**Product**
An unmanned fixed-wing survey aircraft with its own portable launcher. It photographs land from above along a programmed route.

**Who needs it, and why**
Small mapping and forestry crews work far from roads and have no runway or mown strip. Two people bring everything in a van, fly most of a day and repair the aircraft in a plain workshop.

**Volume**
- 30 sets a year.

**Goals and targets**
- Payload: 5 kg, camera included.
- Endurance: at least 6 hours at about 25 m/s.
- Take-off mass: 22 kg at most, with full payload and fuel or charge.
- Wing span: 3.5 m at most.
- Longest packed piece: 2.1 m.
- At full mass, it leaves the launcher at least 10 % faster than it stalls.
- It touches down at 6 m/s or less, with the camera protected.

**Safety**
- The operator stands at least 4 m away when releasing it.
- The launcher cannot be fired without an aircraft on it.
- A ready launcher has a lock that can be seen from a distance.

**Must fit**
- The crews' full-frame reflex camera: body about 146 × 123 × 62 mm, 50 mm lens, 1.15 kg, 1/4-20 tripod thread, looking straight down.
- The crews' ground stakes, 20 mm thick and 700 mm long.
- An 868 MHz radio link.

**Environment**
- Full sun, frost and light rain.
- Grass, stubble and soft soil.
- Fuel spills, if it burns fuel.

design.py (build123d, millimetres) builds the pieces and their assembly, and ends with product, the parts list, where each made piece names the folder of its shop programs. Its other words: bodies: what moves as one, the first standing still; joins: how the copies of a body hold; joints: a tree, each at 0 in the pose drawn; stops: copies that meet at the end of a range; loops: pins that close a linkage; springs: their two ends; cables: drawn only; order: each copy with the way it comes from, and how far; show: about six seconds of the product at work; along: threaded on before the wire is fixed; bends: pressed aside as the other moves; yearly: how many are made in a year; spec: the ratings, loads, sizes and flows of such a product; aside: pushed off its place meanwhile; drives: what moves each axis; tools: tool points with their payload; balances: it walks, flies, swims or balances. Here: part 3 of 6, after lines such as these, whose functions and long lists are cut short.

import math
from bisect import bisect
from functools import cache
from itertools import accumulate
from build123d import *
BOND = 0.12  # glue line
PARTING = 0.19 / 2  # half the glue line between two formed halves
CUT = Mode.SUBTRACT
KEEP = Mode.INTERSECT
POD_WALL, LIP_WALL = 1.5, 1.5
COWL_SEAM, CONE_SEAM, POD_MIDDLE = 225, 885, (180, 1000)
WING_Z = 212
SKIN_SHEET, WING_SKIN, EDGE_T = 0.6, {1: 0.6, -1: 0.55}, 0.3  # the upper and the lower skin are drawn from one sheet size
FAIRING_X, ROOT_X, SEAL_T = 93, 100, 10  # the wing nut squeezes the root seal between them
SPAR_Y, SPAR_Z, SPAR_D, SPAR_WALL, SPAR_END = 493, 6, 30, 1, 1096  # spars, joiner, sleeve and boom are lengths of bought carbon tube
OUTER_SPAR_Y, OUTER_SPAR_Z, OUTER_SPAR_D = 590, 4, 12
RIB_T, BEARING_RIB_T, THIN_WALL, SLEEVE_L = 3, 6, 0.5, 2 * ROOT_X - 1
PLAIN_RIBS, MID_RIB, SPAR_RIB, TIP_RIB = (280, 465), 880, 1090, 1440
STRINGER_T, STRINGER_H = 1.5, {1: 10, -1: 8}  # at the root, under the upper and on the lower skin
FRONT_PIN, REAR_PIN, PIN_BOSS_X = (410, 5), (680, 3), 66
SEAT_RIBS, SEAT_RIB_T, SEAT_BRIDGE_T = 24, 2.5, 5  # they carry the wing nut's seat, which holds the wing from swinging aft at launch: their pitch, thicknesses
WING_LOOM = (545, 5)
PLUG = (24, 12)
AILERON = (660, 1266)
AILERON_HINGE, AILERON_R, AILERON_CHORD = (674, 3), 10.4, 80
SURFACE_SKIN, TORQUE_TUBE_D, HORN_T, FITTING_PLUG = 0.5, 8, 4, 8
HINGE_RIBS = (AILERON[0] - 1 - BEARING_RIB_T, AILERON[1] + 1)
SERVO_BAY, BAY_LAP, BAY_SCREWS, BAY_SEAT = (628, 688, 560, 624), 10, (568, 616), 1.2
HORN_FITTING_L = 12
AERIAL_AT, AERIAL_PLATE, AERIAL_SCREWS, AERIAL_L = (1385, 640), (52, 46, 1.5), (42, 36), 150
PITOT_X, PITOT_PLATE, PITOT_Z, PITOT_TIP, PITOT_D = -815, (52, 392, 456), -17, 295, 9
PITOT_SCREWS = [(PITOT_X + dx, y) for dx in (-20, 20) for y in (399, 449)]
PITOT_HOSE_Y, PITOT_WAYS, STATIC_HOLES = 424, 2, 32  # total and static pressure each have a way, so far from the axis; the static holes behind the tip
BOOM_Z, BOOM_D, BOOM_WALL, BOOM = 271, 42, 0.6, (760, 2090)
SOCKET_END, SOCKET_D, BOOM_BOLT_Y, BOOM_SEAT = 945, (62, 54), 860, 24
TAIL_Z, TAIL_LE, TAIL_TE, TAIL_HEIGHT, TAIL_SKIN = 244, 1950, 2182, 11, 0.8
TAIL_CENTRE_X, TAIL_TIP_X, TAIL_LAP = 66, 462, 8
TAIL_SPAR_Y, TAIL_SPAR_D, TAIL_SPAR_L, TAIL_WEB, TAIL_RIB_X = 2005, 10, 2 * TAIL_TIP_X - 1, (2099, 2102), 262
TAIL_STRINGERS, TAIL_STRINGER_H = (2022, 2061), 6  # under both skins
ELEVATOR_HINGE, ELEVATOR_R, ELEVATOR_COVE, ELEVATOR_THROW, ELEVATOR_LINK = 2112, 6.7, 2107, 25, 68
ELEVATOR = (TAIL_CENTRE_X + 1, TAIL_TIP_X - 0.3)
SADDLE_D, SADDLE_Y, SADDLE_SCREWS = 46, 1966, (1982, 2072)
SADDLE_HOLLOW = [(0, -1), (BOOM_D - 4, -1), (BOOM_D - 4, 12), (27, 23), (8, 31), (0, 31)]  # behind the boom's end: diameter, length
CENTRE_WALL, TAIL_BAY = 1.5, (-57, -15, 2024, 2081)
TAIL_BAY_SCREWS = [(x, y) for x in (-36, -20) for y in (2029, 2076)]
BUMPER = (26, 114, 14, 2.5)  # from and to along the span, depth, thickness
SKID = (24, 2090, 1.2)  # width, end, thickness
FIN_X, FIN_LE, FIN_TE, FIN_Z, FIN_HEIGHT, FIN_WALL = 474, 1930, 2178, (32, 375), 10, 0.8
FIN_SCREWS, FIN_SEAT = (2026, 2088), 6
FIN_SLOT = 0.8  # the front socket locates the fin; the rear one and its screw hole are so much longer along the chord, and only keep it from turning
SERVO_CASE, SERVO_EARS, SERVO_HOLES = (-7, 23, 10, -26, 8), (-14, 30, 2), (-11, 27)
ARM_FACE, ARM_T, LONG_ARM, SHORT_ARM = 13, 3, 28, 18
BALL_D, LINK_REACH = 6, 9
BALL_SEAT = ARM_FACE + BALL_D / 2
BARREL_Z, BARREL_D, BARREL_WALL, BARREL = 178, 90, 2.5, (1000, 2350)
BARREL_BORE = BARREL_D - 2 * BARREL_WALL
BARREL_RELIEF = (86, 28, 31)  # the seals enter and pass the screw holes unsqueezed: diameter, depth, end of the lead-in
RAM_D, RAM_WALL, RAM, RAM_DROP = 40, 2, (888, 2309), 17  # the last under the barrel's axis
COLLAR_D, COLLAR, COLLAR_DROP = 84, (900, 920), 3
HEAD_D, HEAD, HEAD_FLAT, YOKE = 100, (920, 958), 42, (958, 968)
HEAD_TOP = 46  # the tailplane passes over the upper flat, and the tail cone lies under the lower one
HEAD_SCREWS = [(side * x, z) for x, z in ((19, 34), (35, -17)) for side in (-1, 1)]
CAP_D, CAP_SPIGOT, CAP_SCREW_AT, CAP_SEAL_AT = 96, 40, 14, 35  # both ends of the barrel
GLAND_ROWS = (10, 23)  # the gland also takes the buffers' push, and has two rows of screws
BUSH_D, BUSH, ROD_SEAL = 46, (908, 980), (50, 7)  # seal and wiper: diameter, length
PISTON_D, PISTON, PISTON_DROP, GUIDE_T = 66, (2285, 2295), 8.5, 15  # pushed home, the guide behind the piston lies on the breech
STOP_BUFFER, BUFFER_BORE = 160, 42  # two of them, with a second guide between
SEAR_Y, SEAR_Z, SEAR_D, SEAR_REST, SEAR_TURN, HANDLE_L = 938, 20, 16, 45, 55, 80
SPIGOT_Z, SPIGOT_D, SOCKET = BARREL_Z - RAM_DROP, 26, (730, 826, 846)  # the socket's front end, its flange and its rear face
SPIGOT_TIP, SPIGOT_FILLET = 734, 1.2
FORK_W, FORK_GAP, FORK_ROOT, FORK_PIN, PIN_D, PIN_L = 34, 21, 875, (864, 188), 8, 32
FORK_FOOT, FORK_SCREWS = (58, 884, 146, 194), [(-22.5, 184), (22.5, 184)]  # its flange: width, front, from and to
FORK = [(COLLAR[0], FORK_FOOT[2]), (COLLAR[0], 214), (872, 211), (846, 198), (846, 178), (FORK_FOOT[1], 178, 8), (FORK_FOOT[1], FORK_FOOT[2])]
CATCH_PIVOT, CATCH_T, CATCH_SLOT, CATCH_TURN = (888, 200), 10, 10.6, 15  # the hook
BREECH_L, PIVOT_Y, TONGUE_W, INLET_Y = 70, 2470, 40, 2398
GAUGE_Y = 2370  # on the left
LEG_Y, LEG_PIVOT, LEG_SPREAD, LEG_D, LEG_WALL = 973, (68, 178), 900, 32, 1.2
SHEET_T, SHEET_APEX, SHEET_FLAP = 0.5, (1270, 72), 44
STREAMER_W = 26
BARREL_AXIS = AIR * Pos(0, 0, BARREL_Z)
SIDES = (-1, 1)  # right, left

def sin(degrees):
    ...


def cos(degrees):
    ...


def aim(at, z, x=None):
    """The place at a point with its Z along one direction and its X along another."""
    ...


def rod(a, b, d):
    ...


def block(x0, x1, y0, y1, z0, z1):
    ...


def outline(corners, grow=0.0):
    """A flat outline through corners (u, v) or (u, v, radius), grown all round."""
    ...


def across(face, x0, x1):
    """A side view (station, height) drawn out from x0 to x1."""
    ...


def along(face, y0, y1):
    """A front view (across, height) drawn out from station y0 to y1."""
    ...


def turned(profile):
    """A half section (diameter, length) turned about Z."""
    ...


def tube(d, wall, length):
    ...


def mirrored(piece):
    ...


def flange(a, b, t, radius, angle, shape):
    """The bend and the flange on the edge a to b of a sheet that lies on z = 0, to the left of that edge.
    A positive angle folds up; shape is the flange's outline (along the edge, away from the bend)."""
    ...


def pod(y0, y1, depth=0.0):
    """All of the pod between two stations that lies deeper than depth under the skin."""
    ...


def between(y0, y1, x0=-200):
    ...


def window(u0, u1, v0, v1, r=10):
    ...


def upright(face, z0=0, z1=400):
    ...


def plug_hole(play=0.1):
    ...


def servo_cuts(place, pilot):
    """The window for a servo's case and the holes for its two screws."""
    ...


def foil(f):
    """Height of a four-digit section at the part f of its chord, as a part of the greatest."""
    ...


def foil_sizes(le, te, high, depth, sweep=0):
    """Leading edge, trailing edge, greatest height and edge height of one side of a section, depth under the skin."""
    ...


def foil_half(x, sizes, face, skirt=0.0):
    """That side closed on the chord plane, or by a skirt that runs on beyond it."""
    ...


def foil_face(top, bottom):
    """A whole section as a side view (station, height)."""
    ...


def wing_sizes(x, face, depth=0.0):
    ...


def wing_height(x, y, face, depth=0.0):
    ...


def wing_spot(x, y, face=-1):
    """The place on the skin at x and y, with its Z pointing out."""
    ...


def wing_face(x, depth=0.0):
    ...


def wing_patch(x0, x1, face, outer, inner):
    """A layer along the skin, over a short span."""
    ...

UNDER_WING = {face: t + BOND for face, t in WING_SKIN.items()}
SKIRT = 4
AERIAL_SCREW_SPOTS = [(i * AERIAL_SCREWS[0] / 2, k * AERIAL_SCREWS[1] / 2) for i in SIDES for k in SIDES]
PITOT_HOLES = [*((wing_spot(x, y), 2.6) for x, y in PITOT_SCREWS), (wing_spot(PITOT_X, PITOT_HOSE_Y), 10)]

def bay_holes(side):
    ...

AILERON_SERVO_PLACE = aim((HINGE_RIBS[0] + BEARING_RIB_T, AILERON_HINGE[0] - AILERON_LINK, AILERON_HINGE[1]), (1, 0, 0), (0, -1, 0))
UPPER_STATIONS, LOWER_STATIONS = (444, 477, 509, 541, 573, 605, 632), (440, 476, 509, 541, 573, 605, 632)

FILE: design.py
OUTER_SPAR_L = TIP_RIB - MID_RIB + 10


def make_outer_spar():
    return tube(OUTER_SPAR_D, THIN_WALL, OUTER_SPAR_L)


def plug_window(play):
    return Pos(*WING_LOOM) * plug_hole(play)


def make_wing_plug():
    with BuildPart() as plug:
        with BuildSketch():
            RectangleRounded(*PLUG, 2)
        extrude(amount=-10)
        add(upright(outline([(-9, -4), (9, -4), (9, 4), (-6, 4), (-9, 1)]), 0, 6))  # the cut corner keys it
    return plug.part


def make_wing_socket():
    with BuildPart() as socket:
        with BuildSketch():
            RectangleRounded(*PLUG, 2)
        extrude(amount=12)
        add(upright(outline([(-9, -4), (9, -4), (9, 4), (-6, 4), (-9, 1)], 0.1), 0, 6.5), mode=CUT)
    return socket.part


ROOT_BOSSES = [(SPAR_Y, SPAR_Z, SPAR_D + 5), (*FRONT_PIN, 14), (*REAR_PIN, 12)]


@cache
def make_left_root_fairing():
    ribs, seat_z = [FRONT_PIN[0] + way * SEAT_RIBS / 2 for way in SIDES], FRONT_PIN[1]
    with BuildPart() as fairing:
        add(across(wing_face(0), 50, FAIRING_X))
        add([across(wing_face(0, 2.5), 49, FAIRING_X - 2), across(wing_face(0, POD_WALL), 49, FAIRING_X - 2) & between(SPAR_Y + SPAR_D, 999)], mode=CUT)
        add([rod((50, y, z), (ROOT_X, y, z), d) for y, z, d in ROOT_BOSSES])
        add(across(plug_window(2), 50, ROOT_X))
        add([across(wing_face(0, 1), 50, FAIRING_X - 1) & between(y - SEAT_RIB_T / 2, y + SEAT_RIB_T / 2) for y in ribs])  # from wall to wall
        add(block(50, FAIRING_X - 1, *ribs, seat_z - SEAT_BRIDGE_T / 2, seat_z + SEAT_BRIDGE_T / 2))
        add(Pos(0, 0, -WING_Z) * pod(*POD_MIDDLE, -BOND), mode=CUT)
        add(rod((PIN_BOSS_X, *FRONT_PIN), (FAIRING_X, *FRONT_PIN), 13))  # the wing nut's seat, inside the pod
        add([rod((40, y, z), (110, y, z), d) for y, z, d in ((SPAR_Y, SPAR_Z, SPAR_D + 0.2), (*FRONT_PIN, 5.4), (*REAR_PIN, 6.25), (*WING_LOOM, 11))], mode=CUT)
        add(across(plug_window(0.1), ROOT_X - 12, 110), mode=CUT)
    return fairing.part


def make_right_root_fairing():
    return mirrored(make_left_root_fairing())


def make_root_seal():
    t = SEAL_T
    with BuildPart() as seal:
        add(across(wing_face(0, -1), -t / 2, t / 2))
        add([across(window(y0, y1, -5, top, 4), -t, t) for y0, y1, top in ((424, 468, 20), (568, 662, 11))], mode=CUT)
        add([rod((-t, y, z), (t, y, z), d + 0.4) for y, z, d in ROOT_BOSSES], mode=CUT)
        add(across(plug_window(2.3), -t, t), mode=CUT)
    return seal.part


@cache
def make_left_servo_cover():
    """It carries the servo, which comes out with it."""
    (x0, x1, y0, y1), (ears, y, z) = SERVO_BAY, AILERON_SERVO_PLACE.position
    x = ears + BALL_SEAT - 1
    hood = lambda w, z: across(outline([(y - 36 + w, 12), (y1 + 12, 12), (y1 + 12, z), (y - 12, z, 22), (y - 36 + w, 24)]), x - 11 + w, x + 11 - w)
    with BuildPart() as cover:
        add(across(wing_face(0, -1.1), x0 - 12, x1 + 12))
        add(hood(0, 39))
        add(upright(window(x0 - BAY_LAP, x1 + BAY_LAP, y0 - 7, y1 + 7, 8), 14, 50), mode=KEEP)
        add([across(wing_face(0, -0.02), x0 - 20, x1 + 20), hood(1.2, 37.8)], mode=CUT)
        rim = upright(window(x0 + 0.4, x1 - 0.4, y0 + 0.4, y1 - 0.4, 6), 14, 50).cut(upright(window(x0 + 2, x1 - 2, y0 + 2, y1 - 2, 4.4)), block(x - 10, x + 10, y, 999, 0, 50))
        add(rim.fuse(block(ears - 6, ears, y0 + 1, y + 17, z - 5, 50), block(ears - 4, ears - 2, y, y1 - 1, 14, 50)) & across(wing_face(0, -0.5), x0, x1))
        add(servo_cuts(AILERON_SERVO_PLACE, 1.7), mode=CUT)
        add(block(ears - 7, ears + 1, y - SERVO_CASE[1] - 1, y - SERVO_CASE[0] + 1, z - 9, z), mode=CUT)
        add([spot * cut for spot, d in bay_holes(1) for cut in (rod((0, 0, -2), (0, 0, 3), d), rod((0, 0, BAY_SEAT), (0, 0, 3), 4.8))], mode=CUT)
    return cover.part


def make_right_servo_cover():
    return mirrored(make_left_servo_cover())


def make_cover_ledge():
    spots = [wing_spot(0, y, 1) for y in BAY_SCREWS]
    with BuildPart() as ledge:
        add(across(wing_face(0, WING_SKIN[1] + 0.05), -BAY_LAP / 2, BAY_LAP / 2) & block(-9, 9, *SERVO_BAY[2:], 5, 50))
        add(across(wing_face(0, 3), -9, 9), mode=CUT)
        add([spot * rod((0, 0, -1.8), (0, 0, -9), 6) for spot in spots])
        add([spot * rod((0, 0, 1), (0, 0, -10), 1.7) for spot in spots], mode=CUT)
    return ledge.part


def make_aerial_plate():
    with BuildPart() as plate:
        with BuildSketch():
            RectangleRounded(*AERIAL_PLATE[:2], 2)
            Circle(3.25, mode=CUT)
            with Locations(AERIAL_SCREW_SPOTS):
                Circle(1.25, mode=CUT)
        extrude(amount=AERIAL_PLATE[2])
    return plate.part


DOUBLER_T = 6


def make_aerial_doubler():
    with BuildPart() as doubler:
        with BuildSketch():
            RectangleRounded(AERIAL_SCREWS[0] + 14, AERIAL_SCREWS[1] + 14, 6)
            Circle(8, mode=CUT)
            with Locations(AERIAL_SCREW_SPOTS):
                Circle(0.8, mode=CUT)
        extrude(amount=DOUBLER_T)
    return doubler.part


def make_aerial():
    return turned([(0, -8), (6, -8), (6, 0), (11, 0), (11, 6), (9, 8), (8, AERIAL_L - 2), (6, AERIAL_L), (0, AERIAL_L)])


PITOT_T = 2


def make_pitot_mount():
    w, y0, y1 = PITOT_PLATE
    span = (PITOT_X - w / 2 - 2, PITOT_X + w / 2 + 2)
    with BuildPart() as mount:
        add(wing_patch(*span, -1, -PITOT_T - 0.1, -0.3))
        add(upright(window(PITOT_X - w / 2, PITOT_X + w / 2, y0, y1, 3), -40, -2), mode=KEEP)
        holder = aim((PITOT_X, y0 - 4, PITOT_Z), (0, 1, 0)) * turned([(0, 0), (PITOT_D + 3, 0), (PITOT_D + 4, 4), (PITOT_D + 4, 46), (3, 60), (0, 60)])
        add(holder.cut(Solid.make_loft([foil_half(x, wing_sizes(x, -1, -0.6), -1, 3) for x in span])))
        add(rod((PITOT_X, y0 - 5, PITOT_Z), (PITOT_X, y0 + 16, PITOT_Z), PITOT_D + 0.1), mode=CUT)
        add(along(window(PITOT_X - 3.8, PITOT_X + 3.8, PITOT_Z - 1.8, PITOT_Z + 1.8, 1.7), y0, PITOT_HOSE_Y), mode=CUT)  # the hoses' way
        add([spot * rod((0, 0, -3), (0, 0, 2 if d > 3 else 5), d) for spot, d in PITOT_HOLES], mode=CUT)
        add([spot * rod((0, 0, PITOT_T - 0.2), (0, 0, 6), 4.8) for spot, d in PITOT_HOLES[:4]], mode=CUT)
    return mount.part


SENSOR_AT = (PITOT_X, 462, -9)


def make_pitot_doubler():
    (w, y0, y1), bridge = PITOT_PLATE, LOWER_STATIONS[0]
    with BuildPart() as doubler:
        add(wing_patch(PITOT_X - w / 2 - 3, PITOT_X + w / 2 + 3, -1, UNDER_WING[-1], UNDER_WING[-1] + 2))
        add(upright(window(PITOT_X - w / 2, PITOT_X + w / 2, y0 + 1, y1 + 18, 3), -40, -2), mode=KEEP)
        add([spot * rod((0, 0, -1.8), (0, 0, -8.5), 6) for spot, d in PITOT_HOLES[:4]])
        add([block(x - 2, x + 2, bridge - 5, bridge + 7, wing_height(x, bridge, -1, 2), -3) for x, _ in PITOT_SCREWS[::2]])  # they bridge the first lower stringer
        add(block(PITOT_X - w, PITOT_X + w, bridge - STRINGER_T / 2 - 0.3, bridge + STRINGER_T / 2 + 0.3, -40, -5.5), mode=CUT)
        add(block(PITOT_X - 10, PITOT_X + 10, SENSOR_AT[1] - 9, SENSOR_AT[1] + 9, wing_height(PITOT_X, SENSOR_AT[1], -1, 2.2), SENSOR_AT[2]))
        add([spot * rod((0, 0, -10), (0, 0, 1), d if d > 3 else 1.7) for spot, d in PITOT_HOLES], mode=CUT)
    return doubler.part


def make_pitot_tube():
    """Its nose takes the total pressure, and holes in its flank the static; each has a nipple behind."""
    length, x = PITOT_PLATE[1] + 16 - PITOT_TIP, PITOT_WAYS
    with BuildPart() as probe:
        add(turned([(0, 0), (4, 0), (PITOT_D - 1, 4), (PITOT_D, 10), (PITOT_D, length), (0, length)]))
        add([rod((side * x, 0, length), (side * x, 0, length + 5), 2) for side in SIDES])
        add([rod((0, 0, 0), (0, 0, 12), 2), rod((0, 0, 10), (-x, 0, 21), 1.2), rod((-x, 0, 20), (-x, 0, length + 5), 1.2)], mode=CUT)
        add([rod((x, 0, STATIC_HOLES - 1), (x, 0, length + 5), 1.2), rod((x, -PITOT_D, STATIC_HOLES), (x, PITOT_D, STATIC_HOLES), 0.8)], mode=CUT)
    return probe.part


def make_airspeed_sensor():
    with BuildPart() as sensor:
        add(block(-10, 10, -9, 9, 0, 9))
        add([rod((side * PITOT_WAYS, -16, 6), (side * PITOT_WAYS, -8, 6), 2) for side in SIDES])
    return sensor.part


# ---------------------------------------------------------------- ailerons and elevator, drawn along X about their hinge
def surface_taper(r, chord):
    return math.degrees(math.asin((r - SURFACE_SKIN - 0.05) / chord))


def surface_face(r, chord, depth):
    """The section of a control surface, depth under its skin: a round nose and two straight flanks."""
    a, rho = surface_taper(r, chord), r - depth
    flank = min(chord * cos(a), (rho - 0.75) / math.tan(math.radians(a)) if depth else chord)
    top = (rho * sin(a), rho * cos(a))
    end = (top[0] + flank * cos(a), top[1] - flank * sin(a))
    with BuildSketch() as section:
        with BuildLine():
            ThreePointArc(top, (-rho, 0), (top[0], -top[1]))
            Polyline(top, end, (end[0], -end[1]), (top[0], -top[1]))
        make_face()
    return section.face()


def surface_skin(r, chord, length):
    """One sheet, folded hot round the nose."""
    a, t = surface_taper(r, chord), SURFACE_SKIN
    flank = chord * cos(a)
    with BuildPart() as skin:
        with Locations(Rot(a, 0, 0) * Pos(0, 0, -r)):
            add(block(-length / 2, length / 2, 0, flank, 0, t))
            add(flange((-length / 2, 0), (length / 2, 0), t, r - t, 180 + 2 * a, [(0, 0), (length, 0), (length, flank), (0, flank)]))
    return skin.part


def surface_fitting(r, chord, horn=0, length=HORN_T):
    """The end of a control surface, from x = 0 inwards; horn: the height of its ball, negative below."""
    with BuildPart() as fitting:
        add(across(surface_face(r, chord, 0), 0, length))
        add(across(surface_face(r, chord, SURFACE_SKIN + 0.1), length, length + FITTING_PLUG))
        add(across(outline([(9, r * 0.55), (chord * 0.55, r * 0.16), (chord * 0.55, -r * 0.16), (9, -r * 0.55)]), 1.5, 30), mode=CUT)
        if horn:
            way = math.copysign(1, horn)
            add(across(outline([(0, way * (r - 2)), (16, way * (r - 3.4)), (3.2, horn + way * 3.4, 2.5), (-4.4, horn + way * 3.4, 2.5)]), length - HORN_T, length))
            add(rod((-1, 0, horn), (30, 0, horn), 2.1), mode=CUT)
        add(rod((-1, 0, 0), (30, 0, 0), TORQUE_TUBE_D + 0.15), mode=CUT)
    return fitting.part


def edge_section(r, chord):
    """The wedge on which both flanks are glued at the trailing edge: behind the hinge, above it."""
    a = surface_taper(r, chord)
    return [((r - SURFACE_SKIN - 0.08 - abs(h) * cos(a)) / sin(a), h) for h in (1.7, -1.7, -0.5, 0.5)]


def edge_length(skin_length):
    return skin_length - 2 * FITTING_PLUG - 1


def surface_edge(r, chord, skin_length):
    """It is drawn along Z."""
    with BuildPart() as strip:
        add(upright(outline(edge_section(r, chord)), 0, edge_length(skin_length)))
    return strip.part


def surface_rib(r, chord):
    with BuildPart() as rib:
        add(across(surface_face(r, chord, SURFACE_SKIN + 0.1), -RIB_T / 2, RIB_T / 2))
        add(block(-5, 5, edge_section(r, chord)[0][0] - 0.2, chord, -r, r), mode=CUT)
        add(rod((-5, 0, 0), (5, 0, 0), TORQUE_TUBE_D + 0.15), mode=CUT)
    return rib.part


AILERON_L = AILERON[1] - AILERON[0] - HORN_T - HORN_FITTING_L
ELEVATOR_L, ELEVATOR_CHORD = ELEVATOR[1] - ELEVATOR[0] - 2 * HORN_T, TAIL_TE - ELEVATOR_HINGE
AILERON_TUBE_L = HINGE_RIBS[1] + BEARING_RIB_T - HINGE_RIBS[0] + 2
ELEVATOR_TUBE_L = 2 * TAIL_TIP_X + 10


def make_aileron_skin():
    return surface_skin(AILERON_R, AILERON_CHORD, AILERON_L)


def make_left_aileron_horn():
    return surface_fitting(AILERON_R, AILERON_CHORD, LONG_ARM, HORN_FITTING_L)


def make_right_aileron_horn():
    return mirrored(make_left_aileron_horn())


def make_aileron_end():
    return surface_fitting(AILERON_R, AILERON_CHORD)


def make_aileron_rib():
    return surface_rib(AILERON_R, AILERON_CHORD)


def make_aileron_edge():
    return surface_edge(AILERON_R, AILERON_CHORD, AILERON_L)


def make_aileron_tube():
    return tube(TORQUE_TUBE_D, THIN_WALL, AILERON_TUBE_L)


BUSH_PROFILE = [(TORQUE_TUBE_D + 0.1, 0.8), (15, 0.8), (15, 0), (TORQUE_TUBE_D + 2.08, 0), (TORQUE_TUBE_D + 2.08, -BEARING_RIB_T), (TORQUE_TUBE_D + 0.1, -BEARING_RIB_T)]


def make_hinge_bush():  # its flange is caught between rib and aileron
    return turned(BUSH_PROFILE)


def make_elevator_skin():
    return surface_skin(ELEVATOR_R, ELEVATOR_CHORD, ELEVATOR_L)


def make_elevator_horn():
    return mirrored(surface_fitting(ELEVATOR_R, ELEVATOR_CHORD, -SHORT_ARM))


def make_elevator_end():
    return surface_fitting(ELEVATOR_R, ELEVATOR_CHORD)


def make_elevator_rib():
    return surface_rib(ELEVATOR_R, ELEVATOR_CHORD)


def make_elevator_edge():
    return surface_edge(ELEVATOR_R, ELEVATOR_CHORD, ELEVATOR_L)


def make_elevator_tube():
    return tube(TORQUE_TUBE_D, THIN_WALL, ELEVATOR_TUBE_L)


# ---------------------------------------------------------------- boom and tail, drawn about the tailplane's chord plane
def tail_sizes(depth=0.0):
    return foil_sizes(TAIL_LE, TAIL_TE, TAIL_HEIGHT, depth)


def tail_face(depth=0.0):
    return foil_face(tail_sizes(depth), tail_sizes(depth))


def fin_solid(depth, z0, z1):
    sizes = foil_sizes(FIN_LE, FIN_TE, FIN_HEIGHT, depth, 3)
    return Solid.extrude(Plane((0, 0, z0), x_dir=(0, 1, 0), z_dir=(0, 0, 1)) * foil_face(sizes, sizes), (0, 0, z1 - z0))


def make_boom():
    with BuildPart() as boom:
        add(tube(BOOM_D, BOOM_WALL, BOOM[1] - BOOM[0]))
        add([rod((-30, 0, y - BOOM[0]), (30, 0, y - BOOM[0]), d) for y, d in BOOM_HOLES], mode=CUT)
    return boom.part


BOOM_FIT = BOOM_D - 2 * BOOM_WALL - 0.15


def make_boom_spacer():  # a bolt clamps the boom through its pillar
    with BuildPart() as spacer:
        add(Pos(0, 0, -6) * tube(BOOM_FIT, 1, 12))
        add(rod((-30, 0, 0), (30, 0, 0), 8.5) & rod((0, 0, -6), (0, 0, 6), BOOM_FIT - 1))
        add(rod((-30, 0, 0), (30, 0, 0), 5.3), mode=CUT)
    return spacer.part


def make_boom_bung():  # it holds the plug, which mates as the boom goes home
    with BuildPart() as bung:
        add(turned([(0, 0), (BOOM_FIT - 1, 0), (BOOM_FIT, -0.5), (BOOM_FIT, -9), (0, -9)]))
        add(upright(plug_hole(), -10, 1), mode=CUT)
    return bung.part


BOOM_HOLES = [(BOOM_BOLT_Y, 5.2), *((y, 4.2) for y in SADDLE_SCREWS)]
UNDER_TAIL, TAIL_PANEL = TAIL_SKIN + BOND, TAIL_TIP_X - TAIL_CENTRE_X
BOOM_RISE, LID_SEAT, LID_T = BOOM_Z - TAIL_Z, -7, 1.8
SADDLE_SEAT, SADDLE_INSERT_Z = BOOM_RISE + SADDLE_D / 2 + 1.5, -7
ELEVATOR_SERVO_PLACE = aim((-ELEVATOR[0] + BALL_D + ARM_FACE, ELEVATOR_HINGE - ELEVATOR_LINK, 0), (-1, 0, 0), (0, 1, 0))


def tail_room(depth, skirt, half):
    return Solid.extrude(Face(foil_half(-half, tail_sizes(depth), 1, skirt)), (2 * half, 0, 0))


def make_tail_skin():
    with BuildPart() as skin:
        add(tail_room(0, 0, TAIL_PANEL / 2 - BOND))
        add([tail_room(TAIL_SKIN, SKIRT, TAIL_PANEL), block(-300, 300, ELEVATOR_COVE, 2300, -20, 20)], mode=CUT)
        split(bisect_by=Plane.XY.offset(PARTING))
    return skin.part


def make_tail_centre():
    """The tailplane's middle, with the boom's saddle and the elevator's servo bay."""
    w, servo = TAIL_CENTRE_X, ELEVATOR_SERVO_PLACE.position
    with BuildPart() as centre:
        add(across(tail_face(), -w, w))
        add(across(tail_face(UNDER_TAIL), -w - TAIL_LAP, w + TAIL_LAP) & block(-99, 99, 0, TAIL_WEB[0], -20, 20))
        room = across(tail_face(CENTRE_WALL), TAIL_LAP - w, w - TAIL_LAP).fuse(across(tail_face(UNDER_TAIL + LIP_WALL), -99, 99))
        cells = [(99, 0, TAIL_SPAR_Y - 1), (99, TAIL_SPAR_Y + 1, TAIL_WEB[0] - 3), (w - 5, TAIL_WEB[0] + 1, 2160)]
        add([room & block(side * 1.5, side * x, y0, y1, -20, 20) for side in SIDES for x, y0, y1 in cells], mode=CUT)
        add(rod((-w - TAIL_LAP, TAIL_SPAR_Y, 0), (w + TAIL_LAP, TAIL_SPAR_Y, 0), TAIL_SPAR_D + 3.4))
        inside = across(tail_face(CENTRE_WALL / 2), -w, w)
        add([inside & rod((0, y, -20), (0, y, 20), 11) for y in SADDLE_SCREWS])
        add(upright(window(*TAIL_BAY, 3), -20, -5), mode=CUT)
        add([inside & rod((x, y, LID_SEAT), (x, y, 20), 6) for x, y in TAIL_BAY_SCREWS])
        add([rod((x, y, -20), (x, y, 4), 1.7) for x, y in TAIL_BAY_SCREWS], mode=CUT)
        with BuildSketch(Plane((0, 0, BOOM_RISE), x_dir=(0, 1, 0), z_dir=(0, 0, 1))):
            with BuildLine():
                Polyline((BOOM[1] + 34, 0), (SADDLE_Y, 0), (SADDLE_Y, SADDLE_D / 2), (BOOM[1] + 2, SADDLE_D / 2))
                ThreePointArc((BOOM[1] + 2, SADDLE_D / 2), (BOOM[1] + 23, 15.5), (BOOM[1] + 34, 0))
            make_face()
        revolve(axis=Axis((0, 0, BOOM_RISE), (0, 1, 0)))
        add([rod((0, y, BOOM_RISE), (0, y, SADDLE_SEAT), 11) for y in SADDLE_SCREWS])
        add([rod((0, TAIL_LE - 5, BOOM_RISE), (0, BOOM[1], BOOM_RISE), BOOM_D + 0.3), aim((0, BOOM[1], BOOM_RISE), (0, 1, 0)) * turned(SADDLE_HOLLOW)], mode=CUT)
        add(rod((-6, BOOM[1] + 7, BOOM_RISE - 10), (-13, BOOM[1] - 4, 0), 9), mode=CUT)  # the servo lead's way
        add([rod((0, y, -20), (0, y, 60), 4.3) for y in SADDLE_SCREWS], mode=CUT)
        add([rod((0, y, -20), (0, y, -1), 4.95) for y in SADDLE_SCREWS], mode=CUT)
        add([rod((0, y, -20), (0, y, SADDLE_INSERT_Z), 7) for y in SADDLE_SCREWS], mode=CUT)
        add([rod((-99, y, 0), (99, y, 0), d) for y, d in ((TAIL_SPAR_Y, TAIL_SPAR_D + 0.2), (ELEVATOR_HINGE, TORQUE_TUBE_D + 0.3))], mode=CUT)
        add(block(-99, TAIL_BAY[0] + 1, servo.Y - 11, servo.Y + 11, -20, -3), mode=CUT)  # the arm's slot
    return centre.part


def make_tail_lid():
    """It closes the bay from below, and carries the elevator's servo."""
    (x0, x1, y0, y1), (ears, y, _) = TAIL_BAY, ELEVATOR_SERVO_PLACE.position
    with BuildPart() as lid:
        add(upright(window(x0 + 0.3, x1 - 0.3, y0 + 0.3, y1 - 0.3, 3), -20, LID_SEAT))
        add(block(ears, ears + 6, y0 + 3, y1 - 3, -20, 5))
        add(across(tail_face(), x0, x1), mode=KEEP)
        add(block(x0, x1, y + SERVO_CASE[0] - 1, y + SERVO_CASE[1] + 1, LID_SEAT, 20), mode=CUT)
        add([ELEVATOR_SERVO_PLACE * rod((u, 0, -12), (u, 0, 1), 1.7) for u in SERVO_HOLES], mode=CUT)
        add([rod((u, v, -20), (u, v, z), d) for u, v in TAIL_BAY_SCREWS for z, d in ((0, 2.6), (LID_SEAT - LID_T, 4.8))], mode=CUT)
    return lid.part


def make_tail_tip():
    """The tailplane's end rib, drawn on the left: it carries the fin and the elevator's bearing."""
    x = TAIL_TIP_X
    with BuildPart() as tip:
        add(across(tail_face(), x, FIN_X))
        add(Pos(FIN_X, 0, 0) * fin_solid(-0.15, -30, 30), mode=CUT)
        lap = across(tail_face(UNDER_TAIL), x - TAIL_LAP, x) & block(0, 999, 0, TAIL_WEB[0], -20, 20)
        add(lap.cut(across(tail_face(2.2), 0, x - 0.5) & block(0, 999, 0, TAIL_WEB[0] - 3, -20, 20)))
        add([rod((x - 11, y, 0), (x + 1, y, 0), d) for y, d in ((TAIL_SPAR_Y, TAIL_SPAR_D + 4), *((y, 9) for y in FIN_SCREWS))])
        add([rod((x, y, 0), (FIN_X - FIN_SEAT, y, 0), 6.8) for y in FIN_SCREWS])
        add([rod((x - 12, y, 0), (FIN_X, y, 0), 3.3) for y in FIN_SCREWS], mode=CUT)
        add([rod((x - 12, y, 0), (x - 5, y, 0), 3.95) for y in FIN_SCREWS], mode=CUT)
        add([rod((x - 12, TAIL_SPAR_Y, 0), (x, TAIL_SPAR_Y, 0), TAIL_SPAR_D + 0.2), rod((x - 1, ELEVATOR_HINGE, 0), (FIN_X, ELEVATOR_HINGE, 0), TORQUE_TUBE_D + 0.3)], mode=CUT)
    return tip.part


def tail_height(y):
    """Where a stringer at station y meets the skin."""
    le, te, high, _ = tail_sizes(UNDER_TAIL - 0.04)
    return high * foil((y + STRINGER_T / 2 - le) / (te - le))


def make_tail_stringer():
    with BuildPart() as strip:
        Box(TAIL_PANEL - 2 * TAIL_LAP - 0.4, STRINGER_T, TAIL_STRINGER_H)
    return strip.part


def make_tail_rib():
    with BuildPart() as rib:
        add(across(tail_face(UNDER_TAIL), -RIB_T / 2, RIB_T / 2))
        add(block(-5, 5, TAIL_WEB[0], 2300, -20, 20), mode=CUT)
        add([rod((-5, y, 0), (5, y, 0), d) for y, d in ((TAIL_SPAR_Y, TAIL_SPAR_D + 0.2), (1980, 10), (2041, 10), (2080, 8))], mode=CUT)
        add([block(-5, 5, y - STRINGER_T / 2 - 0.1, y + STRINGER_T / 2 + 0.1, face * (tail_height(y) - TAIL_STRINGER_H - 0.1), face * 20) for y in TAIL_STRINGERS for face in SIDES], mode=CUT)
    return rib.part


def make_tail_web():
    le, te, high, _ = tail_sizes(UNDER_TAIL)
    with BuildPart() as web:
        Box(TAIL_PANEL - 0.2, RIB_T, 2 * high * foil((TAIL_WEB[1] - le) / (te - le)))
    return web.part


def make_tail_spar():
    return tube(TAIL_SPAR_D, THIN_WALL, TAIL_SPAR_L)


def make_tail_bumper():
    """It is glued to the tailplane's middle, and stands clear of the skin's joint."""
    inner, outer, depth, t = BUMPER
    with BuildPart() as bumper:
        add(across(tail_face(-t), inner, outer) & block(0, outer, 0, TAIL_LE + depth, -20, 20))
        add([across(tail_face(-0.1), 0, TAIL_CENTRE_X), across(tail_face(-1), TAIL_CENTRE_X - 1, outer + 1)], mode=CUT)
    return bumper.part


def make_tail_skid():
    """If the tail bounces as it leaves, this strip rides over the launcher's head."""
    w, end, t = SKID
    with BuildPart() as skid:
        add(across(tail_face(-t - 0.1), -w / 2, w / 2) & block(-w, w, 0, end, -20, 0))
        add(across(tail_face(-0.1), -w, w), mode=CUT)
    return skid.part


def fin_holes(d):
    """Round at the front screw, and a slot along the chord at the rear one."""
    with BuildSketch() as holes:
        with Locations((FIN_SCREWS[0], 0)):
            Circle(d / 2)
        with Locations((FIN_SCREWS[1], 0)):
            SlotCenterToCenter(FIN_SLOT, d)
    return holes.faces()

def make_fin():
    z0, z1 = (z - TAIL_Z for z in FIN_Z)
    with BuildPart() as fin:
        add(fin_solid(0, z0, z1))
        add([fin_solid(FIN_WALL, a, b) & block(-20, 20, 0, FIN_TE - 14, -400, 400) for a, b in ((z0 + 1, z0 / 2), (z0 / 2 + 1, -1), (1, z1 - 1))], mode=CUT)
        add([fin_solid(FIN_WALL / 2, -10, 10) & rod((-20, y, 0), (20, y, 0), 11) for y in FIN_SCREWS])
        add([across(socket, side * FIN_SEAT, side * 20) for socket in fin_holes(7) for side in SIDES], mode=CUT)
        add([across(hole, -20, 20) for hole in fin_holes(3.3)], mode=CUT)
        add([rod((0, y, z0 + 5), (0, y, z1 + 1), 7) for y in (FIN_LE + 50, FIN_LE + 128)], mode=CUT)  # ways out for the powder
    return fin.part


# ---------------------------------------------------------------- launcher; its round pieces are drawn along Z, which points aft, with X across and Y down
def station(y):
    return BARREL_AXIS * aim((0, y, 0), (0, 1, 0), (1, 0, 0))


def on_ram(y):
    return station(y) * Pos(0, RAM_DROP, 0)


def ram_hole(d, z0, z1):
    return rod((0, RAM_DROP, z0), (0, RAM_DROP, z1), d)


CAP_STEP, CAP_FIT, CAP_GROOVE = BARREL_RELIEF[0] - 0.3, BARREL_BORE - 0.3, (BARREL_BORE - 5, 4)  # groove for an O-ring 80 x 3
GLAND_SCREW_ANGLES, BREECH_SCREW_ANGLES = [90 + side * (48 + 22 * k) for side in SIDES for k in range(6)], [15 + 30 * k for k in range(12)]  # the gland's leave out the ram's side
CAP_SCREWS = [*((BARREL[0] + z, a) for z in GLAND_ROWS for a in GLAND_SCREW_ANGLES), *((BARREL[1] - CAP_SCREW_AT, a) for a in BREECH_SCREW_ANGLES)]
CAP_SCREW_HOLE = 6.2


def radial(angle, r, z):
    return r * cos(angle), r * sin(angle), z


def cap_spigot(at, way):
    """The half section of the part of gland or breech that lies in the barrel, from the shoulder at its end."""
    bottom, w = CAP_GROOVE
    steps = [(CAP_STEP, 0), (CAP_STEP, BARREL_RELIEF[1] - 1), (CAP_FIT, BARREL_RELIEF[2] - 1), (CAP_FIT, CAP_SEAL_AT - w / 2), (bottom, CAP_SEAL_AT - w / 2),
             (bottom, CAP_SEAL_AT + w / 2), (CAP_FIT, CAP_SEAL_AT + w / 2), (CAP_FIT, CAP_SPIGOT - 2), (CAP_FIT - 2, CAP_SPIGOT)]
    return [(d, at + way * z) for d, z in steps]


BARREL_L = BARREL[1] - BARREL[0]
BARREL_MOUTH = [(BARREL_BORE, BARREL_RELIEF[2]), BARREL_RELIEF[:2], (BARREL_RELIEF[0], 0), (BARREL_D, 0)]
BARREL_PROFILE = [*BARREL_MOUTH, *((d, BARREL_L - z) for d, z in BARREL_MOUTH[::-1])]


def make_barrel():
    with BuildPart() as barrel:
        add(turned(BARREL_PROFILE))
        add([rod(radial(a, 40, y - BARREL[0]), radial(a, 50, y - BARREL[0]), CAP_SCREW_HOLE) for y, a in CAP_SCREWS], mode=CUT)
    return barrel.part


GLAND_D, GLAND_L, GLAND_RAMP, GLAND_BORE = 2 * HEAD_TOP, BARREL[0] - YOKE[1], 8, RAM_D + 1.5
CAP_TAP, HEAD_TAP, SEAL_SEAT = 11, 20, BUSH[1] + ROD_SEAL[1] + 1 - YOKE[1]
GLAND_POCKET = (21, 80, 14, 60)  # over the ram: radius, angle, width, depth
GLAND_PROFILE = [(0, 0), (GLAND_D - 1, 0), (GLAND_D, 0.5), (GLAND_D, GLAND_L - GLAND_RAMP), (BARREL_D, GLAND_L), *cap_spigot(GLAND_L, 1), (0, GLAND_L + CAP_SPIGOT)]


def gland_pocket():
    r, angle, w, _ = GLAND_POCKET
    with BuildSketch() as pocket:
        SlotArc(Edge.make_circle(r, start_angle=270 - angle / 2, end_angle=270 + angle / 2), w)
    return pocket.face()


def make_gland():
    """The ram's seal lies in an open seat, and the bush keeps it there."""
    d = ROD_SEAL[0]
    with BuildPart() as gland:
        add(turned(GLAND_PROFILE))
        add([ram_hole(GLAND_BORE, 0, GLAND_L + CAP_SPIGOT), Pos(0, RAM_DROP, 0) * turned([(0, 0), (d + 2, 0), (d, 1), (d, SEAL_SEAT), (0, SEAL_SEAT)])], mode=CUT)
        add(upright(gland_pocket(), 0, GLAND_POCKET[3]), mode=CUT)
        add([rod((x, -z, -1), (x, -z, HEAD_TAP), 6) for x, z in HEAD_SCREWS], mode=CUT)
        add([rod(radial(a, CAP_STEP / 2 - CAP_TAP, GLAND_L + z), radial(a, 50, GLAND_L + z), 6) for z in GLAND_ROWS for a in GLAND_SCREW_ANGLES], mode=CUT)
    return gland.part


RAM_FIT, BUSH_L, BUSH_STEP = RAM_D + 0.3, BUSH[1] - BUSH[0], YOKE[0] - BUSH[0]
RAM_BUSH_PROFILE = [(RAM_FIT, 0), (BUSH_D - 1, 0), (BUSH_D - 0.1, 0.5), (BUSH_D - 0.1, BUSH_STEP), (ROD_SEAL[0] + 0.08, BUSH_STEP), (ROD_SEAL[0] + 0.08, BUSH_L - 1),
                    (ROD_SEAL[0] - 0.9, BUSH_L), (RAM_FIT + 1, BUSH_L), (RAM_FIT, BUSH_L - 0.5)]


def make_ram_bush():  # it bears the ram through collar, head and gland, and its shoulder lies on the head
    return turned(RAM_BUSH_PROFILE)


def make_ram_seal():  # its lips point aft, and are drawn free, without the spring between them
    (d, length), heel, lip = ROD_SEAL, 0.3, 0.6
    return turned([(RAM_D + heel, 0), (d - heel, 0), (d - heel, length - 4), (d + lip, length - 1), (d - lip, length), (d - 1.8, length), (d - 2.4, 2), (RAM_D + 2.4, 2), (RAM_D + 1.8, length),
                   (RAM_D + lip, length), (RAM_D - lip, length - 1), (RAM_D + heel, length - 4)])


def make_ram_wiper():  # its lip points forward
    d, length = ROD_SEAL
    return turned([(RAM_D, 0), (RAM_D + 1.5, 0), (RAM_D + 5, 3), (d - 3, 3), (d - 3, 0), (d, 0), (d, length), (RAM_D + 2, length), (RAM_D + 2, 3)])


def make_stop_buffer():
    """The pair takes the ram's 1.2 kJ in 185 mm under the piston's full face, with 20 kN at the end; it fills under half of the barrel's ring, and swells into the rest."""
    with BuildPart() as buffer:
        add(rod((0, PISTON_DROP, 0), (0, PISTON_DROP, STOP_BUFFER), PISTON_D))
        add(ram_hole(BUFFER_BORE, 0, STOP_BUFFER), mode=CUT)
    return buffer.part


LEG_EAR = (LEG_PIVOT[0], LEG_PIVOT[1] - BARREL_Z)
RELEASE_HOLE, FAIRLEAD_R, FAIRLEAD_D = (-48, -52), 11, 10


def make_yoke():
    with BuildPart() as yoke:
        with BuildSketch():
            Circle(HEAD_D / 2)
            for side in SIDES:
                with Locations((side * LEG_EAR[0], -LEG_EAR[1])):
                    Circle(15)
                Polygon(*[(side * 34, -36), (side * (LEG_EAR[0] + 8), -LEG_EAR[1] - 12), (side * (LEG_EAR[0] + 8), -LEG_EAR[1] + 12), (side * 34, 36), (side * 20, 0)][::side], align=None)
            with Locations((RELEASE_HOLE[0], -RELEASE_HOLE[1] / 2)):
                SlotCenterToCenter(-RELEASE_HOLE[1], 2 * FAIRLEAD_R, rotation=90)
            with Locations((0, -HEAD_TOP)):
                Rectangle(HEAD_D, 10, align=(Align.CENTER, Align.MAX), mode=CUT)
            with Locations((0, RAM_DROP)):
                Circle(ROD_SEAL[0] / 2 + 0.2, mode=CUT)
            with Locations([(side * LEG_EAR[0], -LEG_EAR[1]) for side in SIDES]):
                Circle(4.2, mode=CUT)
            with Locations([(x, -z) for x, z in HEAD_SCREWS]):
                Circle(3.3, mode=CUT)
            with Locations((RELEASE_HOLE[0], -RELEASE_HOLE[1])):
                Circle(FAIRLEAD_D / 2, mode=CUT)
        extrude(amount=YOKE[1] - YOKE[0])
    return yoke.part


def make_fairlead():
    t = YOKE[1] - YOKE[0]
    return turned([(9, -1.5), (14, -1.5), (14, 0), (FAIRLEAD_D - 0.2, 0), (FAIRLEAD_D - 0.2, t), (8.5, t), (6, t - 2.5), (6, 1.5)])


HEAD_L, HEAD_COUNTERBORE, FORK_TAP = HEAD[1] - HEAD[0], 7, 20
HEAD_PROFILE = [(0, 0), (HEAD_D - 4, 0), (HEAD_D, 2), (HEAD_D, HEAD_L), (0, HEAD_L)]
# The hook's side view, from its pivot. Its tooth stands 2 ahead of the launch pin, and its heel on the sear, with a quarter of the ram's push
TOOTH_U, TOOTH_ROOT = FORK_PIN[0] - PIN_D / 2 - 2 - CATCH_PIVOT[0], FORK_PIN[1] + PIN_D / 2 + 0.2 - CATCH_PIVOT[1]
HEEL, HEEL_V = (SEAR_Y - 1 - CATCH_PIVOT[0], SEAR_Y + 2 - CATCH_PIVOT[0]), BARREL_Z + SEAR_Z + SEAR_D / 2 - CATCH_PIVOT[1]
HEEL_END = (HEEL[1] + 7 * cos(CATCH_TURN), HEEL_V + 7 * sin(CATCH_TURN))
CATCH = [(TOOTH_U, -14.5), (TOOTH_U, TOOTH_ROOT, 3), (5, TOOTH_ROOT, 8), (38, 20, 4), (HEEL[0], 20, 3), (HEEL[0], HEEL_V), (HEEL[1], HEEL_V), HEEL_END, (HEEL_END[0], 29, 5), (34, 29, 10),
         (2, 11, 20), (TOOTH_U, 7, 10), (TOOTH_U - 9, -2, 6), (TOOTH_U - 9, -12, 2)]
HEAD_FLOOR = CATCH_PIVOT[1] - HEEL[1] * sin(CATCH_TURN) + HEEL_V * cos(CATCH_TURN) - BARREL_Z  # the open hook's heel lies on it


def by_handle(reach, aft, turn=0):
    """(station, height above the barrel's axis) beside the sear's handle."""
    a = SEAR_REST - turn
    return SEAR_Y - reach * sin(a) + aft * cos(a), SEAR_Z - reach * cos(a) - aft * sin(a)


SAFETY_AT, SEAR_STOPS = by_handle(22, 6.05), [by_handle(14, -5.02), by_handle(14, 5.02, SEAR_TURN)]
HEAD_PIN_HOLES = [(SAFETY_AT, 6.1, 11), *((at, 4, 10) for at in SEAR_STOPS)]


def make_head():
    with BuildPart() as head:
        add(turned(HEAD_PROFILE))
        add([b for side in SIDES for b in (block(-60, 60, side * HEAD_TOP, side * 60, -1, 60), block(side * HEAD_FLAT, side * 60, -60, 60, -1, 60))], mode=CUT)
        add([ram_hole(BUSH_D, 0, HEAD_L), block(-CATCH_SLOT / 2, CATCH_SLOT / 2, -HEAD_FLOOR, -60, 0, HEAD_L)], mode=CUT)
        add(rod((-60, -SEAR_Z, SEAR_Y - HEAD[0]), (60, -SEAR_Z, SEAR_Y - HEAD[0]), SEAR_D), mode=CUT)
        add([rod((x, -z, -1), (x, -z, depth), d) for x, z in HEAD_SCREWS for d, depth in ((6.6, 60), (11, HEAD_COUNTERBORE))], mode=CUT)
        add([rod((x, BARREL_Z - z, -1), (x, BARREL_Z - z, FORK_TAP), 6) for x, z in FORK_SCREWS], mode=CUT)
        add([rod((-60, -z, y - HEAD[0]), (depth - HEAD_FLAT, -z, y - HEAD[0]), d) for (y, z), d, depth in HEAD_PIN_HOLES], mode=CUT)
    return head.part


def make_hook():
    with BuildPart() as hook:
        add(across(outline(CATCH), -CATCH_T / 2, CATCH_T / 2))
        add(rod((-CATCH_T, 0, 0), (CATCH_T, 0, 0), PIN_D + 0.1), mode=CUT)
    return hook.part


SEAR_KNOB, SEAR_FIT = (22, 12), SEAR_D - 0.06
FRICTION_GROOVE, CLIP_GROOVE = (SEAR_D - 3.3, 6, 8.7), (12, 2 * HEAD_FLAT + 0.3, 2 * HEAD_FLAT + 1.65)  # diameter, from, to; for O-ring 12 x 2 and DIN 6799 12
SEAR_PROFILE = [(0, -SEAR_KNOB[1]), (SEAR_KNOB[0] - 2, -SEAR_KNOB[1]), (SEAR_KNOB[0], 1 - SEAR_KNOB[1]), (SEAR_KNOB[0], 0), (SEAR_FIT, 0),
                *(corner for d, a, b in (FRICTION_GROOVE, CLIP_GROOVE) for corner in ((SEAR_FIT, a), (d, a), (d, b), (SEAR_FIT, b))),
                (SEAR_FIT, 2 * HEAD_FLAT + 4.5), (SEAR_FIT - 1, 2 * HEAD_FLAT + 5), (0, 2 * HEAD_FLAT + 5)]
SEAR = BARREL_AXIS * aim((-HEAD_FLAT - 0.1, SEAR_Y, SEAR_Z), (1, 0, 0), (0, cos(SEAR_TURN), -sin(SEAR_TURN)))
HANDLE_ANGLE, SEAR_NOTCH = SEAR_TURN - SEAR_REST - 90, (12, 3, 1)  # width, its floor beyond the axis, corner radius


def make_sear():  # its notch faces X, and lets the hook's heel fall; under 1.3 kN it turns with 3.5 N m, 45 N on the line
    w, floor, r = SEAR_NOTCH
    with BuildPart() as sear:
        add(turned(SEAR_PROFILE))
        add(along(window(-floor, SEAR_D, HEAD_FLAT - w / 2, HEAD_FLAT + w / 2, r), -SEAR_D, SEAR_D), mode=CUT)
        add(rod(radial(HANDLE_ANGLE, -20, -SEAR_KNOB[1] / 2), radial(HANDLE_ANGLE, 20, -SEAR_KNOB[1] / 2), 6), mode=CUT)
    return sear.part


HANDLE_ROOT, HANDLE_NECK = 10, (4, HANDLE_L + 4.5, HANDLE_L + 8.5)  # the release line is seized in the neck: diameter, from, to
HANDLE_PROFILE = [(0, 0), (5, 0), (5.88, 0.5), (5.88, SEAR_KNOB[0] - 0.5), (6, SEAR_KNOB[0]), (6, HANDLE_NECK[1]), HANDLE_NECK[:2], HANDLE_NECK[::2], (6, HANDLE_NECK[2]),
                  (6, HANDLE_L + HANDLE_ROOT), (0, HANDLE_L + HANDLE_ROOT)]


def make_sear_handle():
    return turned(HANDLE_PROFILE)


def make_safety_pin():
    with BuildPart() as pin:
        add(turned([(0, -10), (5, -10), (6, -9), (6, 11), (9, 11), (9, 20), (0, 20)]))
        add(Location((0, 0, 28), (90, 0, 0)) * Solid.make_torus(11, 1.2))
    return pin.part


SAFETY_PIN = BARREL_AXIS * aim((-HEAD_FLAT, *SAFETY_AT), (-1, 0, 0), (0, 0, 1))
STREAMER_FLAT = [(-11, 11, 8), (-11, -STREAMER_W + 11, 5), (0, -STREAMER_W - 2), (34, -STREAMER_W - 20), (52, -STREAMER_W - 46), (50, -STREAMER_W - 66), (-14, -STREAMER_W - 100, 2),
                 (0, -STREAMER_W - 114, 2), (70, -STREAMER_W - 78, 20), (78, -STREAMER_W - 36, 30), (44, -14, 40), (12, 11, 8)]


def make_streamer():
    with BuildPart() as streamer:
        add(upright(outline(STREAMER_FLAT), 0, SHEET_T))
        add(rod((0, 0, -1), (0, 0, 2), SHEET_HOLE + 1), mode=CUT)
    return streamer.part


COLLAR_L, COLLAR_FLOOR, FORK_HOLE = COLLAR[1] - COLLAR[0], 191, 6.6  # the floor of the hook's slot
COLLAR_Z = BARREL_Z - COLLAR_DROP
COLLAR_PROFILE = [(0, 0), (COLLAR_D - 3, 0), (COLLAR_D, 1.5), (COLLAR_D, COLLAR_L), (0, COLLAR_L)]


def make_collar():
    """It lies between fork and head, on the nose of the bush, and holds the wiper."""
    y = COLLAR_Z - SPIGOT_Z
    with BuildPart() as collar:
        add(turned(COLLAR_PROFILE))
        add([rod((0, y, 0), (0, y, depth), d) for d, depth in ((BUSH_D, COLLAR_L), ROD_SEAL)], mode=CUT)
        add(block(-CATCH_SLOT / 2, CATCH_SLOT / 2, -COLLAR_D, COLLAR_Z - COLLAR_FLOOR, 0, COLLAR_L), mode=CUT)
        add([rod((x, COLLAR_Z - z, 0), (x, COLLAR_Z - z, COLLAR_L), FORK_HOLE) for x, z in FORK_SCREWS], mode=CUT)
    return collar.part


RAM_L, RAM_BORE = RAM[1] - RAM[0], RAM_D - 2 * RAM_WALL


def make_ram():
    """Steel cylinder tube, hard chromed and polished. It is open behind, waxed inside, and holds a fifth of the air."""
    return tube(RAM_D, RAM_WALL, RAM_L)


GUIDE_SCREWS, GUIDE_LOBE, GUIDE_FIT, BEAD_ROOM = [(side * 17, -9) for side in SIDES], (40, 12, 5), BARREL_BORE - 0.3, 3  # a lobe: angle from the top, width, root radius


def make_piston():  # it only stops the ram, and is welded on from behind; the air passes over it
    with BuildPart() as piston:
        with BuildSketch():
            with Locations((0, PISTON_DROP)):
                Circle(PISTON_D / 2)
            with Locations((0, RAM_DROP)):
                Circle(RAM_D / 2 + 0.2, mode=CUT)
            with Locations(GUIDE_SCREWS):
                Circle(2.5, mode=CUT)
        extrude(amount=PISTON[1] - PISTON[0])
    return piston.part


def guide_outline():
    angle, w, r = GUIDE_LOBE
    with BuildSketch() as shape:
        with Locations((0, PISTON_DROP)):
            Circle(PISTON_D / 2 + 1)
        for side in SIDES:
            Rectangle(w, BARREL_D / 2, side * angle, (Align.CENTER, Align.MAX))
        fillet([v for v in shape.vertices() if v.Y < 0 and math.hypot(v.X, v.Y) < BARREL_BORE / 2 - r], r)
        Circle(GUIDE_FIT / 2, mode=KEEP)
    return shape.face()


def make_ram_guide():
    """It bears on the barrel at three places, and lets the air by through 1670 mm2. One follows the piston and one rides between the buffers, so that the ram never lies in the bush alone."""
    with BuildPart() as guide:
        add(upright(guide_outline(), 0, GUIDE_T))
        add(Pos(0, RAM_DROP, 0) * turned([(0, 0), (RAM_FIT + 2 * BEAD_ROOM, 0), (RAM_FIT, BEAD_ROOM), (RAM_FIT, GUIDE_T), (0, GUIDE_T)]), mode=CUT)
        add([rod((x, y, 0), (x, y, GUIDE_T), 5.5) for x, y in GUIDE_SCREWS], mode=CUT)
    return guide.part


FORK_SLOT = window(832, FORK_PIN[0] + 7, FORK_PIN[1] - PIN_D / 2 - 0.1, FORK_PIN[1] + PIN_D / 2 + 0.1, 3)
FORK_FLOOR, FORK_ARCH = 188, BUSH_D / 2  # the floor of the hook's slot


def make_fork():
    """It straddles the ram, and carries the hook. Its slots take the ends of the launch pin, and keep the wings level until the shot."""
    w, (foot_w, front, low, high), back = FORK_W / 2, FORK_FOOT, COLLAR[0]
    with BuildPart() as fork:
        add([across(outline(FORK), -w, w), block(-foot_w / 2, foot_w / 2, front, back, low, high)])
        add(across(FORK_SLOT, -w - 1, w + 1), mode=CUT)
        add([block(-FORK_GAP / 2, FORK_GAP / 2, 800, FORK_ROOT, 100, 300), block(-CATCH_SLOT / 2, CATCH_SLOT / 2, 800, back, FORK_FLOOR, 300)], mode=CUT)
        add([rod((0, 800, SPIGOT_Z), (0, back, SPIGOT_Z), 2 * FORK_ARCH), block(-FORK_ARCH, FORK_ARCH, 800, back, 100, SPIGOT_Z)], mode=CUT)
        add([rod((-w, *CATCH_PIVOT), (w, *CATCH_PIVOT), PIN_D), *(rod((x, front, z), (x, back, z), FORK_HOLE) for x, z in FORK_SCREWS)], mode=CUT)
    return fork.part


SPIGOT_L, SPIGOT_SHOULDER, SPIGOT_PLUG, SPIGOT_FIT, SPIGOT_ROOT = RAM[0] - SPIGOT_TIP, SOCKET[2] - SPIGOT_TIP, 8, SPIGOT_D - 0.15, SPIGOT_D + 6
SPIGOT_WAIST = [(SPIGOT_FIT, 14), (SPIGOT_D - 3, 18), (SPIGOT_D - 3, SPIGOT_SHOULDER - 16), (SPIGOT_FIT, SPIGOT_SHOULDER - 12)]  # it bears on two lands, and so leaves the socket without jamming
SPIGOT_BORES = [(16, SPIGOT_L - 20), (30, SPIGOT_L - 10)]  # from the tip and from behind: diameter, end
SPIGOT_PROFILE = [(SPIGOT_BORES[0][0], 0), (SPIGOT_D - 4, 0), (SPIGOT_FIT, 4), *SPIGOT_WAIST, (SPIGOT_FIT, SPIGOT_SHOULDER), (SPIGOT_ROOT, SPIGOT_SHOULDER), (SPIGOT_ROOT, SPIGOT_L - 16),
                  (RAM_D, SPIGOT_L - 4), (RAM_D, SPIGOT_L), (RAM_BORE - 0.15, SPIGOT_L), (RAM_BORE - 0.15, SPIGOT_L + SPIGOT_PLUG - 1), (RAM_BORE - 2, SPIGOT_L + SPIGOT_PLUG),
                  (SPIGOT_BORES[1][0], SPIGOT_L + SPIGOT_PLUG), SPIGOT_BORES[1], (0, SPIGOT_BORES[1][1]), (0, SPIGOT_BORES[0][1]), SPIGOT_BORES[0]]


def make_spigot():
    """It is welded into the ram, and the seam ground flush; its cone leads the ram through the seals. It carries the aircraft, and its shoulder pushes it."""
    with BuildPart() as spigot:
        add(turned(SPIGOT_PROFILE))
        step = spigot.edges().filter_by(GeomType.CIRCLE).filter_by_position(Axis.Z, SPIGOT_SHOULDER - 1, SPIGOT_SHOULDER + 1)
        fillet(step.sort_by(SortBy.RADIUS)[0], SPIGOT_FILLET)
    return spigot.part


TONGUE_END, TONGUE_D = PIVOT_Y - BARREL[1] + 20, 56
BREECH_MOUTH, BREECH_BELT, BREECH_BORE, BREECH_FLOOR, BREECH_TAIL = 72, (58, -22, -6), 76, 58, (32, 104)  # its hollow; the belt takes the barrel's screws: diameter, from, to
BREECH_PROFILE = [(BREECH_MOUTH, -CAP_SPIGOT), *cap_spigot(0, -1)[::-1], (CAP_D, 0), (CAP_D, BREECH_L - 12), (TONGUE_D, BREECH_L + 8), (TONGUE_D, TONGUE_END - 8), (TONGUE_D - 16, TONGUE_END),
                  (0, TONGUE_END), (0, BREECH_TAIL[1]), BREECH_TAIL, (BREECH_TAIL[0], BREECH_FLOOR), (BREECH_BORE, BREECH_FLOOR), (BREECH_BORE, BREECH_BELT[2]), BREECH_BELT[::2], BREECH_BELT[:2],
                  (BREECH_MOUTH, BREECH_BELT[1])]
INLET_SEAT, INLET_SPOT, INLET_THREAD, INLET_PITCH = CAP_D / 2 - 2, 22, 13.16, 1.337  # thread G1/4
GAUGE_SPOT, GAUGE_THREAD, GAUGE_PITCH, GAUGE_WAY = 16, 9.73, 0.907, 3  # thread G1/8
TONGUE_FROM, PIVOT_HOLE = BREECH_L + 8, 10.2
AIR_PORTS = [*((side, INLET_Y, INLET_THREAD, INLET_SPOT) for side in SIDES), (1, GAUGE_Y, GAUGE_THREAD, GAUGE_SPOT)]  # fill valve, safety valve and gauge
